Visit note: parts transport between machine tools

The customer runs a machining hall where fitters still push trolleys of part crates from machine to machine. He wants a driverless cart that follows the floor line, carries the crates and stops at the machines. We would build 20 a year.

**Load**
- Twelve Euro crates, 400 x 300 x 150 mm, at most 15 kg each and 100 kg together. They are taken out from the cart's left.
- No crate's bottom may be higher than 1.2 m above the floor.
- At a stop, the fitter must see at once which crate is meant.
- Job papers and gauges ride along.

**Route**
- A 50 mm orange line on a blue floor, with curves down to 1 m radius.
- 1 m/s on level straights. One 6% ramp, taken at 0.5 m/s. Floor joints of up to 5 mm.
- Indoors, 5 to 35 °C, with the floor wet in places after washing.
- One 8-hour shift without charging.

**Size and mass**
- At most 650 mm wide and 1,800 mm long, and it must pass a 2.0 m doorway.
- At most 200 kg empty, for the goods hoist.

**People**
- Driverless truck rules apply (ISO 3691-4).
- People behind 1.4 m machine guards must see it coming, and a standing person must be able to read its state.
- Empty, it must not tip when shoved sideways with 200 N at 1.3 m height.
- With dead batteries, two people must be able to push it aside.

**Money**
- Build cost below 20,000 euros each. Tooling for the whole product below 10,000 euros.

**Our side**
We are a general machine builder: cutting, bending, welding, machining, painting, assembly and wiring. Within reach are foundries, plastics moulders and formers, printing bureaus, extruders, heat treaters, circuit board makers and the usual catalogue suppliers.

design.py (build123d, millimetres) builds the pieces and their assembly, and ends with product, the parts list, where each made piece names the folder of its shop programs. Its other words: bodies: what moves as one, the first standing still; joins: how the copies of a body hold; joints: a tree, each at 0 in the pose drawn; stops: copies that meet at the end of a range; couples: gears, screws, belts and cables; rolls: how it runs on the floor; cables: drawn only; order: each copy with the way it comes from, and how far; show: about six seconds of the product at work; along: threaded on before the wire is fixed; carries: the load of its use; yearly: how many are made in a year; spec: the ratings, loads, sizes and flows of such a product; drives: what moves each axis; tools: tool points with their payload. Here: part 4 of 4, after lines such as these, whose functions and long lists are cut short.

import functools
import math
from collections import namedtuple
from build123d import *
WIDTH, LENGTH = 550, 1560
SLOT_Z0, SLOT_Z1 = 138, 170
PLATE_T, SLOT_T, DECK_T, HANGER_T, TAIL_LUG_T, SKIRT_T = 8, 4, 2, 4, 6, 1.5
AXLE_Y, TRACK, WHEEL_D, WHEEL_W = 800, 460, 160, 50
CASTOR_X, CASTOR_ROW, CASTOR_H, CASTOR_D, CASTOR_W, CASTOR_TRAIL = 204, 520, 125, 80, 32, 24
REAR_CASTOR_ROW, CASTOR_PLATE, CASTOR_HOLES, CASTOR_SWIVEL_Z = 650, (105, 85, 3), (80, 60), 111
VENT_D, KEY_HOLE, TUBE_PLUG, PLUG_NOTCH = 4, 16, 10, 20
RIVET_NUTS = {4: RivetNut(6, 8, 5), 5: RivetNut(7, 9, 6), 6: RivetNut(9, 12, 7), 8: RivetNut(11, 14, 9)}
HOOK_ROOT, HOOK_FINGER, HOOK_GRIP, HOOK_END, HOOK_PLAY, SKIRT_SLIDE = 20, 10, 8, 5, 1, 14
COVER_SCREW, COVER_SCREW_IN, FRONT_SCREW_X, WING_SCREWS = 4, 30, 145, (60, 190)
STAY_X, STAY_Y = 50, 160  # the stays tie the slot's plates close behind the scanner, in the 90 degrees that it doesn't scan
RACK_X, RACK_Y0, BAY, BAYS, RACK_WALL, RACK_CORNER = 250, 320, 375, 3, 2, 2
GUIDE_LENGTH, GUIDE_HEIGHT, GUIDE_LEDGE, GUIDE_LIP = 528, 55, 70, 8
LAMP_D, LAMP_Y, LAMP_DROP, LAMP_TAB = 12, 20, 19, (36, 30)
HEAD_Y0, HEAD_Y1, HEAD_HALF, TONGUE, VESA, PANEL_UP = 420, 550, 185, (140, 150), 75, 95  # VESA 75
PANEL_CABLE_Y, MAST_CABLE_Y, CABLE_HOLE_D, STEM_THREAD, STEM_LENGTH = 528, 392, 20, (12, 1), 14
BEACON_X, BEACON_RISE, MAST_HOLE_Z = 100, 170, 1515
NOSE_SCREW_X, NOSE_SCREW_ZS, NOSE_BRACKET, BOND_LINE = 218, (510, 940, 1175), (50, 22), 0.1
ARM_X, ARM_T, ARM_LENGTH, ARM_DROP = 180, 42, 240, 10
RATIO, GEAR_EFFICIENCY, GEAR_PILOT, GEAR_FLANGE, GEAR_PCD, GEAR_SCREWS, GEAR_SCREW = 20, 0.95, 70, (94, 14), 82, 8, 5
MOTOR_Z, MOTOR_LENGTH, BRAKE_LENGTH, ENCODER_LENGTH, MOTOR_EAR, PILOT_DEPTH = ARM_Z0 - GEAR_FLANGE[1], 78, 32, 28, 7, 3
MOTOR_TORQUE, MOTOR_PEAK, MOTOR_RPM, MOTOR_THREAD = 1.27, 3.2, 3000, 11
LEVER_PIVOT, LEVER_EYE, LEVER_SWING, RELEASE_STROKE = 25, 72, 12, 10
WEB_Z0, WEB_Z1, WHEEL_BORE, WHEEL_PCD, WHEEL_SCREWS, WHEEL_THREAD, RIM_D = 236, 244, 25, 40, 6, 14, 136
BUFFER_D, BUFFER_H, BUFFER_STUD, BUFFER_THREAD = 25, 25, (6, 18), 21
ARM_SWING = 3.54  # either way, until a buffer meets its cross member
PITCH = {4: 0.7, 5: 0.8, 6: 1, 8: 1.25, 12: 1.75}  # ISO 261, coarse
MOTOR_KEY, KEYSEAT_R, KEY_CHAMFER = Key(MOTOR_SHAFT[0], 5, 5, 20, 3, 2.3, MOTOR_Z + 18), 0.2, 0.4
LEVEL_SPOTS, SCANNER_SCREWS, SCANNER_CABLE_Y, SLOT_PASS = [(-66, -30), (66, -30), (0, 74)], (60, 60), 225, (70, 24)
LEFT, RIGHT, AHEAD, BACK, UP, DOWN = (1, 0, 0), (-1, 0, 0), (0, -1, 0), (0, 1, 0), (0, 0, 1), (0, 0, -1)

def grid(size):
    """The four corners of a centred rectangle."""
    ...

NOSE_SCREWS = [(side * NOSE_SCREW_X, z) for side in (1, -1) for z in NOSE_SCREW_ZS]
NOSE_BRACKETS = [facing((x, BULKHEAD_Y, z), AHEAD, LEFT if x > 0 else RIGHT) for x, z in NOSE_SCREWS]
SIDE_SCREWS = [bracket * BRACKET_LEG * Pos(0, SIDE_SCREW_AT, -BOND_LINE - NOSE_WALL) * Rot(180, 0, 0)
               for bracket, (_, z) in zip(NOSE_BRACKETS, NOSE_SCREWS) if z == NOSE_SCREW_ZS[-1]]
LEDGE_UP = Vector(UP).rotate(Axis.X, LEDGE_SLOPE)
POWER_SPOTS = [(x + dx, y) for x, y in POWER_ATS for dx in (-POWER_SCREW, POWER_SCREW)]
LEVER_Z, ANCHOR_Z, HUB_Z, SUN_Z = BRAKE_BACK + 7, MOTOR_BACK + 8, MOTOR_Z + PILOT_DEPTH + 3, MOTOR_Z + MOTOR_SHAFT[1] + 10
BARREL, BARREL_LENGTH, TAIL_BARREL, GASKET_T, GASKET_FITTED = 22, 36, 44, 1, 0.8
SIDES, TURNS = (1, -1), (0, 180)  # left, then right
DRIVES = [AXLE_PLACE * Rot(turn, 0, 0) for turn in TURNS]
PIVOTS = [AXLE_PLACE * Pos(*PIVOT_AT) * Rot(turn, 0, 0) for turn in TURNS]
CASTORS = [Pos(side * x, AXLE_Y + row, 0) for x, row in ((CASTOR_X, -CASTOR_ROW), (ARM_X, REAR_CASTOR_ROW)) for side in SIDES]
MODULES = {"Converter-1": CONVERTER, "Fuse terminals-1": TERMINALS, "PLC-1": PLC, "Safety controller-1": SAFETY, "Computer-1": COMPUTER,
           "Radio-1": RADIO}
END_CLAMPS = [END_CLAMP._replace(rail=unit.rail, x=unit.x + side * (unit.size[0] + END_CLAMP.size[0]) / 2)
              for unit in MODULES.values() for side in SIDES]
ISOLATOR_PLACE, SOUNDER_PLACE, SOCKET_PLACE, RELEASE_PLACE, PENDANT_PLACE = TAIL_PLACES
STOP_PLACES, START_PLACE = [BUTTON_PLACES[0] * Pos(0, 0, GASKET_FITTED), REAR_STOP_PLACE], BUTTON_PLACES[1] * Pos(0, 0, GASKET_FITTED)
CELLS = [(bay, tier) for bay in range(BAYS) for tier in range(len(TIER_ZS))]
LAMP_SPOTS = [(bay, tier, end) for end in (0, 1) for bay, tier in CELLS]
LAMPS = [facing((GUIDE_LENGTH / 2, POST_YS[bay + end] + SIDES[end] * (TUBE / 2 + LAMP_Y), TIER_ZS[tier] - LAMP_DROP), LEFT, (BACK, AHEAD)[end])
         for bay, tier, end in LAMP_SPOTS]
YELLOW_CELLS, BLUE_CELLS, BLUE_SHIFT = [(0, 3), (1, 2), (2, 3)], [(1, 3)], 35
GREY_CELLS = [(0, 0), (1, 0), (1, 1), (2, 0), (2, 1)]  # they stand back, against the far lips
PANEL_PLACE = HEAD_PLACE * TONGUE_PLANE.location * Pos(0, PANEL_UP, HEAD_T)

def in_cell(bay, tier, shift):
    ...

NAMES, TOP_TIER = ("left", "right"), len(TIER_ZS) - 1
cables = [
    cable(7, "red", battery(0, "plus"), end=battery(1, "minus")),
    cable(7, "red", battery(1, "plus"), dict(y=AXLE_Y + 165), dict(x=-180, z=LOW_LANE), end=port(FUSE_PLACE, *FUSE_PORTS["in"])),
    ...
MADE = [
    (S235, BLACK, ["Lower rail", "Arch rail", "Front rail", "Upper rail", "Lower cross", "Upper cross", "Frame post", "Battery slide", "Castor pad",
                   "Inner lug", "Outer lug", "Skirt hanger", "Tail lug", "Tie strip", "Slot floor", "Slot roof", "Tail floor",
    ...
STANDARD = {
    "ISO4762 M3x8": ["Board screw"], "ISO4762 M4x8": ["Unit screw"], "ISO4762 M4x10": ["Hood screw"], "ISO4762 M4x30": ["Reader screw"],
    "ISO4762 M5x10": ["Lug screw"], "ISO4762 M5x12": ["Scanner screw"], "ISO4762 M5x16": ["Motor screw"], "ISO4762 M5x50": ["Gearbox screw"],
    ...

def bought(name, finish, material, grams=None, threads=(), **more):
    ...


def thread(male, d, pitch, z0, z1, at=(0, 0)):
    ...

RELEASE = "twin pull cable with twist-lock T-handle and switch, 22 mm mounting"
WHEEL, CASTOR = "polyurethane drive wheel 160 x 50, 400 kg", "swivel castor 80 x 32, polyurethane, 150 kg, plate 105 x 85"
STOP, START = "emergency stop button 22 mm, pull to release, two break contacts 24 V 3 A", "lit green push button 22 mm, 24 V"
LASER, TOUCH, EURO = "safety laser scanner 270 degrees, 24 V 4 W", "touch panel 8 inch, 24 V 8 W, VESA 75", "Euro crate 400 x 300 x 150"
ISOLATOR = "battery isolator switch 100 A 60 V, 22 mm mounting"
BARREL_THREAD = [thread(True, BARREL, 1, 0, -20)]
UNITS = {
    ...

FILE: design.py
    "Castor wheel": bought(CASTOR, "#55565a plastic", "PA6", 230),  # a nylon centre with a polyurethane tread
    "Pivot bush": bought("flanged sintered bronze bush 20 x 24 x 16, flange 28 x 2", "bronze", "sintered bronze"),
    "Arm buffer": bought("rubber buffer 25 x 25 with M6 x 18 stud, 70 Shore A", "black rubber", "rubber NR", 25,
                         [thread(True, BUFFER_STUD[0], PITCH[BUFFER_STUD[0]], 0, -BUFFER_STUD[1])]),
    "Cable saddle": bought("snap-in nylon wire saddle 8 x 46 for a 4.8 hole", "#e8e4d8 plastic", "PA6"),
    "Rack spacer": bought("washer DIN 440 M8", "zinc steel", "steel"),
    "Motor key": bought(f"parallel key DIN 6885 A {MOTOR_KEY.width} x {MOTOR_KEY.height} x {MOTOR_KEY.length}", "steel", "steel C45"),
    **{name: bought(f"blind rivet nut M{d}, {head} head", "zinc steel", "steel",
                    threads=[thread(False, d, PITCH[d], RIVET_NUTS[d].thread - RIVET_NUTS[d].length, -RIVET_NUTS[d].length)])
       for name, d, head in (("Rivet nut", 8, "flush"), ("Carrier rivet nut", 6, "flush"), ("Panel rivet nut", 5, "flush"),
                             ("Post rivet nut", 4, "flat"))},
    "Skirt magnet": bought("neodymium pot magnet 16 x 4.5 with M4 stud, 95 N", "zinc steel", "steel", threads=[thread(True, 4, PITCH[4], 0, -10)]),
    "Slot stay": bought("round threaded spacer M4 x 24", "zinc steel", "steel",
                        threads=[thread(False, COVER_SCREW, PITCH[COVER_SCREW], 0, SLOT_Z1 - SLOT_Z0 - 2 * SLOT_T)]),
    "Rail plug": bought("ribbed flush plug for square tube of 34 bore", "black plastic", "LDPE"),
    "Tube plug": bought("ribbed flush plug for square tube of 36 bore", "black plastic", "LDPE"),
    "Hole plug": bought("snap-in blanking plug for a 20 hole in a 2 wall", "#98979f plastic", "LDPE"),
    "Sill bush": bought("square rubber cable bush 36 x 36 x 10, bore 26", "black rubber", "rubber EPDM"),
    "Signal grommet": bought("oblong rubber grommet 240 x 40", "black rubber", "rubber EPDM"),
    "Power grommet": bought("oblong rubber grommet 90 x 20", "black rubber", "rubber EPDM"),
    "Slot grommet": bought("oblong rubber grommet 70 x 24", "black rubber", "rubber EPDM"),
    "Sill grommet": bought("rubber grommet 25 x 21 for 2 mm sheet", "black rubber", "rubber EPDM"),
    "Roof grommet": bought("rubber grommet 25 x 21 for 3 mm sheet", "black rubber", "rubber EPDM"),
    "Cable grommet": bought("rubber grommet 20 x 16 for 3 mm sheet", "black rubber", "rubber EPDM"),
    **dict.fromkeys(("Head grommet", "Plate grommet"), bought("rubber grommet 20 x 16 for 4 mm sheet", "black rubber", "rubber EPDM")),
    "Nose washer": bought("washer DIN 9021 M5", "zinc steel", "steel"),
    "Button gasket": bought("rubber panel gasket 22 x 30 x 1", "black rubber", "rubber NBR"),
    "Battery": bought("LiFePO4 battery pack 25.6 V 40 Ah for series use, with protection board, thermistor and CAN", "#1f7f9c paint", "steel",
                      9800),
    "Servo drive": bought("servo drive 48 V (70 V at most) 20 A, 50 A peak, with soft start, 24 V logic supply, quick-stop input and safe torque off",
                          "#2c2f36 paint", "aluminium", 600),
    "Main fuse": bought("fuse holder with 63 A 80 V fuse", "black plastic", "PA6", 110),
    "Branch fuses": bought("two-way fuse holder with a 25 A and a 10 A fuse, 80 V", "black plastic", "PA6", 90),
    "Drive fuses": bought("three-way fuse holder with two 20 A fuses and a 5 A time-lag fuse, 80 V", "black plastic", "PA6", 100),
    "Minus block": bought("bus bar block 100 A, six studs", "black plastic", "PA6", 130),
    "Charge diode": bought("ideal diode module 100 V 40 A", "black plastic", "PA6", 80),
    "Brake chopper": bought("brake chopper 62 V with a 5 ohm resistor, 770 W for 1 s, and a thermal cut-out at 80 C", "aluminium", "aluminium", 220),
    "Contactor": bought("DC contactor 100 A with mirror contact, 24 V coil with suppressor", "black plastic", "PA6", 380),
    "Release body": bought(RELEASE, "black plastic", "PA6", 70, BARREL_THREAD),
    "Release handle": bought(RELEASE, "#d9b621 plastic", "PA6", 20),
    "Isolator": bought(ISOLATOR, "black plastic", "PA6", 100, BARREL_THREAD),
    "Isolator key": bought(ISOLATOR, "#c0281e plastic", "PA6", 10),
    "Charge socket": bought("keyed charge socket, two finger-proof poles and two pilot contacts, 60 V 25 A, 22 mm mounting", "black plastic", "PA6",
                            50, BARREL_THREAD),
    "Pendant socket": bought("panel socket M12, 8 poles, 22 mm mounting", "black plastic", "PA6", 35, BARREL_THREAD),
    "Sounder": bought("panel sounder 24 V 20 mA, 22 mm mounting", "black plastic", "ABS", 30, BARREL_THREAD),
    "Scanner body": bought(LASER, "#e0b400 paint", "aluminium", 650, [thread(False, 5, 0.8, 0, 10, p) for p in grid(SCANNER_SCREWS)]),
    "Scanner window": bought(LASER, "#101014 plastic", "PC", 150),
    "Tag reader": bought("RFID floor tag reader 24 V 2 W", "#2050a0 plastic", "PBT-GF30", 150),
    "DIN rail": bought("top-hat rail EN 60715 35 x 7.5, 430 long", "zinc steel", "steel"),
    "End clamp": bought("snap-on end clamp for 35 mm rail, 5 wide", "#8d9096 plastic", "PA6"),
    "Converter": bought("DC-DC converter 48 V (36 to 75 V) to 24 V 240 W with input fuse, rail clip", "aluminium", "aluminium", 760),
    "Fuse terminals": bought("fused distribution terminals 24 V, seven ways, rail clip", "#8d9096 plastic", "PA6", 250),
    "PLC": bought("PLC 24 V 6 W with CAN and RS-485, rail clip", "#4a5560 plastic", "PC", 480),
    "Safety controller": bought("safety controller 24 V 8 W with speed and direction monitoring of two encoders and two two-pole brake outputs"
                                " of 2 A, rail clip", "#f0c400 plastic", "PC", 650),
    "Computer": bought("fanless computer 24 V 20 W, rail clip", "#303338 paint", "aluminium", 1200),
    "Radio": bought("Wi-Fi client 24 V 4 W, rail clip", "#35608f paint", "aluminium", 400),
    "Touch panel": bought(TOUCH, "black plastic", "ABS", 850, [thread(False, 4, 0.7, 0, 10, p) for p in grid((VESA, VESA))]),
    "Touch glass": bought(TOUCH, "#27394d plastic", "glass", 65),
    "Beacon": bought(f"amber LED beacon lamp 24 V 2 W on a {BEACON_RISE} mm tube, M12 stem with socket", "#f09a18 plastic", "PC", 140,
                     [thread(True, *STEM_THREAD, 0, -STEM_LENGTH)]),
    "Antenna": bought("Wi-Fi antenna, M12 stem with socket", "black plastic", "ABS", 60, [thread(True, *STEM_THREAD, 0, -STEM_LENGTH)]),
    "Cell lamp": bought("addressable green LED lamp 24 V 15 mA, M12, with socket", "#d9f5e4 plastic", "PC", 12, [thread(True, LAMP_D, 1, 0, -16)]),
    **dict.fromkeys(("Lamp nut", "Stem nut"), bought("panel nut M12x1", "zinc steel", "brass", threads=[thread(False, *STEM_THREAD, 0, 3)])),
    "Stop button": bought(STOP, "#d9b621 plastic", "PA6", 45, BARREL_THREAD),
    "Stop mushroom": bought(STOP, "#c0281e plastic", "PA6", 15),
    "Start button": bought(START, "black plastic", "PA6", 30, BARREL_THREAD),
    "Start lens": bought(START, "#35e08a plastic", "PC", 4),
    "Button nut": bought("panel nut M22x1", "zinc steel", "brass", threads=[thread(False, BARREL, 1, 0, 4)]),
    "Yellow crate": bought(EURO + ", yellow", "#e3bb1b plastic", "PP", 1100, prop=True),
    "Blue crate": bought(EURO + ", blue", "#23244a plastic", "PP", 1100, prop=True),
    "Grey crate": bought(EURO + ", grey", "#3f4046 plastic", "PP", 1100, prop=True),
}


def copies(name, first, last=None):
    return [f"{name}-{k}" for k in range(first, (last or first) + 1)]


def of_drive(k, *names):
    """The copies that drive k (0 or 1) has of each piece; a pair gives a name and how many of it one drive has."""
    counted = [(name, 1) if isinstance(name, str) else name for name in names]
    return [copy for name, count in counted for copy in copies(name, k * count + 1, (k + 1) * count)]


def joined(kind, pieces, others):
    return [[a, b, kind] for a in pieces for b in others]


def put(names, way=None, travel=0):
    return {"put": names, **({"from": [round(v, 5) for v in way], "travel": travel} if travel else {})}


def way_of(place, way):
    """A direction of a place's own frame, in the cart's."""
    return (place * Pos(way)).position - place.position


def group(name, *steps):
    return {"group": name, "steps": list(steps)}


def spot(place):
    return [round(v, 3) for v in place.position]


def rack_post(side, row):
    """The post on the left (0) or the right (1), in row 0 to 3."""
    return f"End post-{2 * side + 1 + row // BAYS}" if row in (0, BAYS) else f"Middle post-{2 * side + row}"


def guides(cell):
    return copies("Crate guide", 2 * CELLS.index(cell) + 1, 2 * CELLS.index(cell) + 2)


SILLS, EAVES = ["Cable sill-1", "Long tube-1"], copies("Long tube", 2, 3)
CRATES = {f"{name} crate-{k + 1}": cell for name, cells in (("Yellow", YELLOW_CELLS), ("Blue", BLUE_CELLS), ("Grey", GREY_CELLS))
          for k, cell in enumerate(cells)}
ROOF_TIES = ["Front tie-1", *copies("Roof tie", 1, BAYS)]
TOP_BRACKETS = [k + 1 for k, (_, z) in enumerate(NOSE_SCREWS) if z == NOSE_SCREW_ZS[-1]]


def pairs(kind, pieces, name, each=1):
    """Joins the pieces in turn to the copies of name, so many to each."""
    return [[piece, f"{name}-{k // each + 1}", kind] for k, piece in enumerate(pieces)]


# The steel frame is MIG welded, rack and hoop are TIG welded (the roof in stitches); they are drilled for their nuts and powder coated afterwards.
joins = [
    *joined("weld", copies("Lower cross", 1, 2) + copies("Battery slide", 1, 2), copies("Front rail", 1, 2)),
    *joined("weld", copies("Lower cross", 3, 4) + copies("Battery slide", 3, 4), copies("Lower rail", 1, 2)),
    *joined("weld", copies("Upper cross", 1, 4), copies("Upper rail", 1, 2)),
    *[join for k in (0, 1) for join in joined("weld", of_drive(k, ("Frame post", 4)), of_drive(k, "Upper rail"))],
    *[join for k in (0, 1) for join in joined("weld", of_drive(k, ("Frame post", 4))[1:3], of_drive(k, "Arch rail"))],
    *[[piece, f"{rail}-{k + 1}", "weld"] for k in (0, 1) for name in ("Frame post", "Skirt hanger")
      for piece, rail in zip(of_drive(k, (name, 4)), ("Front rail", "Front rail", "Lower rail", "Lower rail"))],
    *joined("weld", copies("Inner lug", 1, 2) + copies("Outer lug", 1, 2), ["Lower cross-3"]),
    *[join for k in (0, 1) for join in joined("weld", copies("Castor pad", k + 1), ["Lower cross-1", f"Front rail-{k + 1}"])],
    *[[f"Tail lug-{k + 1}", f"Lower rail-{k % 2 + 1}", "weld"] for k in range(4)],
    *joined("weld", ["Tail floor-1"], ["Lower cross-4", *copies("Lower rail", 1, 2)]),
    *pairs("weld", copies("Tie strip", 1, 3), "Upper cross"),
    *joined("weld", ["Slot floor-1", "Slot roof-1"], ["Lower cross-1"]),
    *joined("weld", copies("Floor rib", 1, 2), ["Slot floor-1", "Lower cross-1"]),
    *joined("weld", copies("Roof rib", 1, 2), ["Slot roof-1", "Lower cross-1"]),
    *pairs("crimp", copies("Rivet nut", 1, 8), "Upper cross", 2),
    *pairs("crimp", copies("Carrier rivet nut", 1, 8), "Lower cross", 2),
    *pairs("crimp", copies("Carrier rivet nut", 9, 16), "Battery slide", 2),
    *pairs("crimp", copies("Panel rivet nut", 1, 6), "Upper rail", 3),
    *pairs("crimp", copies("Panel rivet nut", 7, 18), "End post", 3),
    *pairs("crimp", copies("Post rivet nut", 1, 8), "Frame post"),
    *joined("magnet", copies("Skirt magnet", 1, 4), ["Left skirt-1"]),
    *joined("magnet", copies("Skirt magnet", 5, 8), ["Right skirt-1"]),
    *[[f"{plug}-{first + k}", f"{rail}-{k % 2 + 1}", "press"]
      for plug, first, count, rail in (("Rail plug", 1, 4, "Front rail"), ("Rail plug", 5, 2, "Lower rail"), ("Tube plug", 1, 4, "Upper rail"))
      for k in range(count)],
    *pairs("press", copies("Tube plug", 5, 7), "Long tube"),
    *pairs("snap", copies("Hole plug", 1, 8), "Foot tie", 2),
    *joined("press", ["Sill bush-1"], SILLS[:1]),
    *pairs("glue", copies("Castor screw", 1, 8), "Castor pad", 4),  # thread locker
    *pairs("glue", copies("Castor screw", 9, 16), "Arm pad", 4),  # thread locker
    *joined("weld", copies("Foot tie", 1, 4), SILLS),
    *joined("weld", ROOF_TIES, EAVES),
    *[join for side in (0, 1) for row in range(BAYS + 1) for join in joined("weld", [rack_post(side, row)], [SILLS[side], EAVES[side]])],
    *[[guide, rack_post(side, cell[0] + k), "weld"] for cell in CELLS for k, guide in enumerate(guides(cell)) for side in (0, 1)],
    *[[f"Lamp tab-{k + 1}", rack_post(0, bay + end), "weld"] for k, (bay, _, end) in enumerate(LAMP_SPOTS)],
    *joined("weld", ["Roof-1"], [*EAVES, *ROOF_TIES, "Mast stub-1"]),
    *joined("weld", ["Mast arm-1"], ["Mast stub-1", "Mast cap-1"]),
    *[join for k in (0, 1) for join in joined("weld", of_drive(k, "Strut"), [*of_drive(k, "Strut foot"), "Head plate-1"])],
    *joined("press", copies("Clinch nut", 1, 8), ["Roof-1"]),
    *joined("press", copies("Clinch nut", 9, 14) + copies("Board standoff", 5, 8), ["Bulkhead-1"]),
    *joined("snap", copies("Cable saddle", 1, 2), ["Bulkhead-1"]),
    *pairs("press", copies("Clinch nut", 15, 20), "Nose bracket"),
    *[[f"Side clinch nut-{k + 1}", f"Nose bracket-{bracket}", "press"] for k, bracket in enumerate(TOP_BRACKETS)],
    *joined("press", copies("Board standoff", 1, 4) + copies("Sensor clinch nut", 1, 4), ["Sensor bracket-1"]),
    *joined("glue", copies("Nose bracket", 1, 6), ["Nose-1"]),  # methacrylate adhesive
    *joined("glue", ["Touch glass-1"], ["Touch panel-1"]),
    *[[name, f"DIN rail-{module.rail + 1}", "snap"] for name, module in MODULES.items()],
    *[[f"End clamp-{k + 1}", f"DIN rail-{clamp.rail + 1}", "snap"] for k, clamp in enumerate(END_CLAMPS)],
    *[join for name, cell in CRATES.items() for join in joined("rests", [name], guides(cell))],
]
bodies, joints, stops, couples, drives, drive_steps = {"frame": []}, [], [], [], [], []

bodies["release"] = ["Release handle-1"]
joints.append({"name": "release", "type": "slide", "on": "frame", "moves": "release", "at": spot(RELEASE_PLACE), "axis": BACK,
               "range": [0, RELEASE_STROKE]})

for k, (name, drive) in enumerate(zip(NAMES, DRIVES)):
    own = functools.partial(of_drive, k)
    inward, outward = (RIGHT, LEFT) if k == 0 else (LEFT, RIGHT)
    bushes, buffers, castor_screws = own(("Pivot bush", 2)), own(("Arm buffer", 2)), of_drive(k + 2, ("Castor screw", 4))
    bodies[f"{name} arm"] = [*own("Swing arm", "Gearbox housing", ("Gearbox screw", GEAR_SCREWS), "Motor stator", "Motor brake", "Motor encoder",
                                  ("Motor screw", 4), "Castor arm", ("Lap washer", 3), ("Lap screw", 3), "Arm pad", ("Pad screw", 4)),
                             *bushes, *buffers, f"Castor plate-{k + 3}", *castor_screws]
    bodies[f"{name} wheel"] = own("Gearbox output", "Wheel rim", "Wheel tread", ("Wheel screw", WHEEL_SCREWS))
    bodies[f"{name} rotor"] = own("Motor rotor", "Motor key", "Gearbox input")
    bodies[f"{name} lever"] = own("Brake lever")
    # Each wheel carries 385 N of the empty cart and 640 N of the laden one. The foot or the crest of a 6% ramp rocks the arm by 2.35 degrees,
    # and its buffers meet the frame at 9%, which leaves 9 mm for flaws of the floor.
    joints.append({"name": f"{name} arm", "type": "hinge", "on": "frame", "moves": f"{name} arm", "at": spot(PIVOTS[k] * Pos(0, 0, ARM_X)),
                   "axis": LEFT, "range": [-ARM_SWING, ARM_SWING]})
    joints += [{"name": f"{name} {part}", "type": "hinge", "on": f"{name} arm", "moves": f"{name} {part}", "at": spot(drive * Pos(0, 0, z)),
                "axis": LEFT} for part, z in (("wheel", TRACK / 2), ("rotor", MOTOR_Z))]
    joints.append({"name": f"{name} lever", "type": "hinge", "on": f"{name} arm", "moves": f"{name} lever",
                   "at": spot(drive * Pos(LEVER_PIVOT, 0, LEVER_Z)), "axis": list(way_of(drive, AHEAD)), "range": [0, LEVER_SWING]})
    stops += [{"joint": f"{name} arm", "at": at, "between": [buffer, cross]}
              for at, buffer, cross in zip((-ARM_SWING, ARM_SWING), buffers, ("Lower cross-2", "Lower cross-4"))]
    couples += [{"follows": f"{name} rotor", "drive": f"{name} wheel", "ratio": RATIO, "between": own("Gearbox input", "Gearbox output"),
                 "unit": True},
                {"follows": f"{name} lever", "drive": "release", "ratio": LEVER_SWING / RELEASE_STROKE, "cable": True}]
    drives.append({"joint": f"{name} wheel", "by": own("Motor stator", "Motor rotor"), "rated": int(MOTOR_TORQUE * RATIO * GEAR_EFFICIENCY),
                   "peak": int(MOTOR_PEAK * RATIO * GEAR_EFFICIENCY), "speed": int(6 * MOTOR_RPM / RATIO), "brake": True})
    joins += [
        *joined("press", bushes, own("Swing arm")),
        *joined("press", own("Motor key"), own("Motor rotor")),
        *joined("glue", buffers[:1] + own(("Lap screw", 3)), own("Swing arm")),  # thread locker
        *joined("glue", buffers[1:] + own(("Pad screw", 4)), own("Castor arm")),  # thread locker
        *joined("glue", own(("Wheel screw", WHEEL_SCREWS)), own("Gearbox output")),  # thread locker
        *joined("glue", own(("Gearbox screw", GEAR_SCREWS), ("Motor screw", 4)), own("Gearbox housing")),  # thread locker
    ]
    drive_steps += [
        group(f"{name} motor", put(own("Motor stator", "Motor rotor", "Motor brake", "Brake lever", "Motor encoder")),
              put(own("Motor key"), BACK, 30)),
        group(f"{name} drive", put(own("Swing arm")), put(bushes[:1], inward, 30), put(bushes[1:], outward, 30),
              put(own("Gearbox housing", "Gearbox input", "Gearbox output"), inward, 100), put(own(("Gearbox screw", GEAR_SCREWS)), outward, 60),
              put([f"@{name} motor"], inward, 40), put(own(("Motor screw", 4)), inward, 160), put(own("Wheel rim", "Wheel tread"), outward, 60),
              put(own(("Wheel screw", WHEEL_SCREWS)), outward, 40), put(own("Castor arm"), UP, 30), put(own(("Lap washer", 3)), UP, 20),
              put(own(("Lap screw", 3)), UP, 60), put(buffers + own("Arm pad"), UP, 30), put(own(("Pad screw", 4)), UP, 30),
              put(of_drive(k + 2, "Castor plate", "Castor fork", "Castor wheel"), DOWN, 60), put(castor_screws, DOWN, 25)),
        # The frame stands on trestles, and a jack lifts the arm between its lugs.
        put([f"@{name} drive"], DOWN, 200), put(own("Pivot pin"), outward, 160), put(own("Pivot washer"), inward, 25),
        put(own("Pivot nut"), inward, 25),
    ]

CASTOR_NAMES = [f"{row} {side} castor" for row in ("front", "rear") for side in NAMES]
for k, (name, castor, carrier) in enumerate(zip(CASTOR_NAMES, CASTORS, ("frame", "frame", "left arm", "right arm"))):
    bodies |= {name: copies("Castor fork", k + 1), f"{name} wheel": copies("Castor wheel", k + 1)}
    joints += [{"name": name, "type": "hinge", "on": carrier, "moves": name, "at": spot(castor * Pos(0, 0, CASTOR_SWIVEL_Z)), "axis": UP},
               {"name": f"{name} wheel", "type": "hinge", "on": name, "moves": f"{name} wheel",
                "at": spot(castor * Pos(0, CASTOR_TRAIL, CASTOR_D / 2)), "axis": LEFT}]

BUTTONS = [("front stop", "Stop mushroom-1", STOP_PLACES[0], 4), ("rear stop", "Stop mushroom-2", STOP_PLACES[1], 4),
           ("start", "Start lens-1", START_PLACE, 2)]
for name, cap, place, stroke in BUTTONS:
    bodies[name] = [cap]
    joints.append({"name": name, "type": "slide", "on": "frame", "moves": name, "at": spot(place), "axis": list(way_of(place, DOWN)),
                   "range": [0, stroke]})
bodies["isolator"] = ["Isolator key-1"]
joints.append({"name": "isolator", "type": "hinge", "on": "frame", "moves": "isolator", "at": spot(ISOLATOR_PLACE), "axis": BACK, "range": [0, 90]})

frame_steps = [
    put(["Lower rail-1"]), put(copies("Lower cross", 3, 4), UP, 60), put(["Lower rail-2"], RIGHT, 40),
    put(["Tail floor-1"], DOWN, 40), put(copies("Tail lug", 3, 4), UP, 40),
    put(copies("Frame post", 3, 4) + copies("Frame post", 7, 8), UP, 40), put(copies("Arch rail", 1, 2), AHEAD, 40),
    put(["Frame post-2", "Frame post-6"], AHEAD, 40), put(copies("Front rail", 1, 2), DOWN, 40), put(copies("Lower cross", 1, 2), DOWN, 60),
    put(["Frame post-1", "Frame post-5"], UP, 40), put(copies("Battery slide", 1, 4), UP, 160),
    put(copies("Castor pad", 1, 2) + copies("Inner lug", 1, 2) + copies("Outer lug", 1, 2), DOWN, 40),
    put(copies("Skirt hanger", 1, 8), DOWN, 60), put(copies("Tail lug", 1, 2), BACK, 40), put(["Slot floor-1", "Slot roof-1"], AHEAD, 40),
    put(copies("Floor rib", 1, 2), DOWN, 40), put(copies("Roof rib", 1, 2), UP, 40),
    put(copies("Upper rail", 1, 2), UP, 40), put(copies("Upper cross", 1, 4), UP, 60), put(copies("Tie strip", 1, 3), UP, 60),
    put(copies("Rivet nut", 1, 8) + copies("Panel rivet nut", 1, 6) + ["Slot grommet-2"], UP, 30), put(copies("Carrier rivet nut", 3, 16), UP, 60),
    put([*copies("Carrier rivet nut", 1, 2), "Slot grommet-1"], DOWN, 30),
    *[put(of_drive(k, (piece, 4)), way, 20) for k, way in enumerate((LEFT, RIGHT)) for piece in ("Post rivet nut", "Skirt magnet")],
    *[{"put": of_drive(k, "Rail plug", "Tube plug"), "path": [[0, -TUBE_PLUG - 2, 0], [side * 60, 0, 0]]} for k, side in enumerate(SIDES)],
    put(copies("Rail plug", 3, 4) + copies("Tube plug", 3, 4), BACK, 20), put(copies("Rail plug", 5, 6), AHEAD, 20),
    *[put(of_drive(k, "Castor plate", "Castor fork", "Castor wheel"), DOWN, 60) for k in (0, 1)], put(copies("Castor screw", 1, 8), DOWN, 25),
]
sensor_steps = [
    put(copies("Slot stay", 1, 2), AHEAD, STAY_Y + 10), put(copies("Stay screw", 1, 2), DOWN, 20), put(copies("Stay screw", 3, 4), UP, 20),
    put(copies("Levelling screw", 1, 6), UP, 120), put(copies("Levelling nut", 1, 6), DOWN, 90), put(copies("Levelling nut", 7, 12), DOWN, 30),
    *[group(name, put(of_drive(k, "Scanner tray")), put(of_drive(k, "Scanner body", "Scanner window"), UP, 20),
            put(of_drive(k, ("Scanner screw", 4)), DOWN, 20)) for k, name in enumerate(("front scanner", "tail scanner"))],
    put(["@front scanner"], DOWN, 130), put(["@tail scanner"], DOWN, 130), put(copies("Levelling nut", 13, 18), DOWN, 20),
    group("floor sensors", put(["Sensor bracket-1"]),
          put([*copies("Board standoff", 1, 4), *copies("Sensor clinch nut", 1, 4), "Cable grommet-1"], UP, 20),
          put(["Line sensor board-1"], DOWN, 20), put(copies("Board screw", 1, 4), DOWN, 20),
          put(["Sensor hood-1", "Tag reader-1"], DOWN, 40), put(copies("Hood screw", 1, 2) + copies("Reader screw", 1, 2), DOWN, 40)),
    put(["@floor sensors"], DOWN, 120), put(copies("Bracket screw", 1, 2), DOWN, 30),
]
power_steps = [
    group("drive plate", put(["Drive plate-1"]), put(copies("Servo drive", 1, 2), UP, 20), put(copies("Unit screw", 1, 8), UP, 20)),
    group("power plate", put(["Power plate-1"]),
          put(["Main fuse-1", "Branch fuses-1", "Drive fuses-1", "Minus block-1", "Charge diode-1", "Brake chopper-1", *copies("Contactor", 1, 2),
               "Plate grommet-1"], UP, 20),
          put(copies("Unit screw", 9, 8 + len(POWER_SPOTS)), UP, 20), put(["Isolator-1", "Isolator key-1"], BACK, 60),
          put(["Release body-1", "Release handle-1"], BACK, 60), put(["Charge socket-1", "Sounder-1", "Pendant socket-1"], BACK, 60),
          put(copies("Button nut", 4, 8), AHEAD, 50)),
    {"put": ["@drive plate"], "path": [[0, 0, 45], [0, 450, 0], [420, 0, 0]]}, {"put": ["@power plate"], "path": [[0, 0, 20], [0, 300, 0]]},
    put(copies("Plate screw", 1, 6) + copies("Lug screw", 1, 2), UP, 30),
    put(copies("Battery", 1, 2), LEFT, 520), put(copies("Battery screw", 1, 8), UP, 200),
]
cover_steps = [
    put(["Lower cover-1", "Upper cover-1"], AHEAD, 260),
    put(copies("Cover screw", 1, 6), DOWN, 20), put(copies("Cover screw", 7, 12), UP, 20),
    put(["Deck-1"], UP, 20), put(copies("Deck screw", 1, 4), UP, 20), put(["Signal grommet-1", "Power grommet-1"], UP, 20),
]

rack_steps = [
    group("rack", put(SILLS[:1]), put(copies("Foot tie", 1, 4), UP, 60), put(SILLS[1:], RIGHT, 40),
          put(copies("End post", 1, 4) + copies("Middle post", 1, 4), UP, 40),
          put(copies("Crate guide", 1, 24), LEFT, 600), put(copies("Lamp tab", 1, len(LAMPS)), LEFT, 30), put(EAVES, UP, 40),
          put(ROOF_TIES, UP, 60),
          put(["Roof-1"], UP, 20), put(["Mast stub-1"], UP, 20), put(["Mast arm-1"], UP, 40), put(["Mast cap-1"], UP, 20),
          put([*copies("Clinch nut", 1, 8), "Roof grommet-1"], DOWN, 60), put([*copies("Sill grommet", 1, 4), "Sill grommet-8"], RIGHT, 20),
          put(["Sill grommet-7"], LEFT, 20),
          put(["Sill grommet-5", *copies("Tube plug", 5, 7), "Sill bush-1", *copies("Panel rivet nut", 7, 9),
               *copies("Panel rivet nut", 13, 15)], AHEAD, 20),
          put(["Sill grommet-6"] + copies("Panel rivet nut", 10, 12) + copies("Panel rivet nut", 16, 18), BACK, 20),
          put(copies("Cell lamp", 1, len(LAMPS)), LEFT, 40), put(copies("Lamp nut", 1, len(LAMPS)), RIGHT, 35)),
    put(copies("Rack spacer", 1, 8), UP, 20), put(["@rack"], UP, 60),
    put(copies("Rack washer", 1, 8), UP, 50), {"put": copies("Rack screw", 1, 8), "path": [[0, 0, 62.5], [0, 120, 0], [-500, 0, 0]]},
    put(copies("Hole plug", 1, 8), UP, 20),
    group("controls", put(["Bulkhead-1"]), put(copies("Clinch nut", 9, 14) + copies("Board standoff", 5, 8), BACK, 20),
          put(copies("DIN rail", 1, 2), AHEAD, 20), put(copies("Rail screw", 1, 6), AHEAD, 20), put(list(MODULES), AHEAD, 30),
          *[put(copies("End clamp", 1, len(END_CLAMPS))[k::2], AHEAD, 130) for k in (0, 1)],
          put(["Lamp board-1", *copies("Cable saddle", 1, 2)], AHEAD, 20), put(copies("Board screw", 5, 8), AHEAD, 20)),
    put(["@controls"], AHEAD, 60), put(copies("Panel screw", 1, 6), AHEAD, 40),
    group("end panel", put(["End panel-1"]), put(["Stop button-2", "Stop mushroom-2"], BACK, 50), put(["Button nut-3"], AHEAD, 45)),
    {"put": ["@end panel"], "path": [[0, 10, 0], [0, 0, 8], [0, 100, 0]]}, put(copies("Panel screw", 7, 12), BACK, 20),
    {"put": ["Tray-1"], "path": [[0, 0, 3], [0, 200, 0]]},
    group("hoop", put(["Head plate-1"]), put(copies("Strut", 1, 2), DOWN, 30), put(copies("Strut foot", 1, 2), DOWN, 20),
          put(["Head grommet-1"], UP, 20)),
    put(["@hoop"], UP, 300), put(copies("Tray screw", 1, 4) + copies("Roof screw", 1, 4) + copies("Head screw", 1, 4), UP, 20),
    put(["Touch panel-1", "Touch glass-1"], way_of(PANEL_PLACE, UP), 30), put(copies("VESA screw", 1, 4), way_of(PANEL_PLACE, DOWN), 20),
    put(["Beacon-1", "Antenna-1"], UP, 30), put(copies("Stem nut", 1, 2), DOWN, 25),
]
skin_steps = [
    *[{"put": [f"{name.title()} skirt-1"], "path": [[0, SKIRT_SLIDE, 0], [side * 50, 0, 0]]} for name, side in zip(NAMES, SIDES)],
    put(["Rear skirt-1"], BACK, 70), put(copies("Skirt screw", 1, 2), BACK, 20), put(copies("Tail screw", 1, 2), UP, 20),
    *[group(f"bracket {k}", put(copies("Nose bracket", k)), put(copies("Clinch nut", 14 + k), AHEAD, 30),
            *[put(copies("Side clinch nut", n + 1), way_of(SIDE_SCREWS[n], DOWN), 15) for n, top in enumerate(TOP_BRACKETS) if top == k])
      for k in range(1, len(NOSE_BRACKETS) + 1)],
    group("nose", put(["Nose-1"]), *[put([f"@bracket {k + 1}"], BACK, 40) for k in range(len(NOSE_BRACKETS))],
          *[put(copies("Side screw", k + 1), way_of(place, UP), 20) for k, place in enumerate(SIDE_SCREWS)],
          put(copies("Button gasket", 1, 2), LEDGE_UP, 10), put(["Stop button-1", "Stop mushroom-1"], LEDGE_UP, 45),
          put(["Start button-1", "Start lens-1"], LEDGE_UP, 45), put(copies("Button nut", 1, 2), -LEDGE_UP, 40)),
    put(["@nose"], AHEAD, 340),
    *[{"put": of_drive(k, (piece, 3)), "path": [[0, 100, 0], [side * 100, 0, 0]]}
      for k, side in enumerate(SIDES) for piece in ("Nose washer", "Nose screw")],
    {"put": list(CRATES), "path": [[0, 0, GUIDE_LIP + 2], [560, 0, 0]]},
]

# In a left curve of this radius each castor swings square to its line from the curve's centre.
CURVE = 800
CURVING = {name: round(math.degrees(math.atan2(AXLE_Y - castor.position.Y, CURVE - castor.position.X))) for name,
           castor in zip(CASTOR_NAMES, CASTORS)}
PAYLOAD = 100

product = {
    "name": "Line-following crate cart",
    "yearly": 20,
    "pieces": {
        **{name: {"folder": name.lower().replace(" ", "_"), "material": material, "finish": finish}
           for material, finish, names in MADE for name in names},
        **{name: {"bought": standard} for standard, names in STANDARD.items() for name in names},
        **UNITS,
    },
    "bodies": bodies,
    "joins": joins,
    "joints": joints,
    "stops": stops,
    "couples": couples,
    "drives": drives,
    "rolls": {"along": AHEAD, "wheels": [[f"{name} wheel", f"{piece}-{k + 1}"] for piece,
                                         names in (("Wheel tread", NAMES), ("Castor wheel", CASTOR_NAMES)) for k, name in enumerate(names)]},
    "cables": cables,
    "order": frame_steps + drive_steps + sensor_steps + power_steps + cover_steps + rack_steps + skin_steps,
    # The payload is shared by the twelve cells, 15 kg a cell at most; here it stands at the middle of the rack
    "tools": [{"on": guides((1, 1))[0], "at": spot(in_cell(1, 1, 0)), "payload_kg": PAYLOAD}],
    "carries": [{"on": [guide for cell in CELLS for guide in guides(cell)], "newtons": 10 * PAYLOAD}],
    "spec": {"size": [LENGTH, WIDTH, None], "grams": 160000, "volts": 51.2, "watts": 1100},
    "show": [
        {"move": {"start": 2}, "seconds": 0.3},
        {"move": {"start": 0}, "light": True, "seconds": 0.3},
        {"move": {"roll": 1200}, "seconds": 2.6},
        {"move": {"roll": 1500, **CURVING}, "seconds": 1},
        {"move": {"roll": 2000, **dict.fromkeys(CURVING, 0)}, "seconds": 1.5},
        {"move": {"front stop": 4}, "seconds": 0.3},
    ],
}
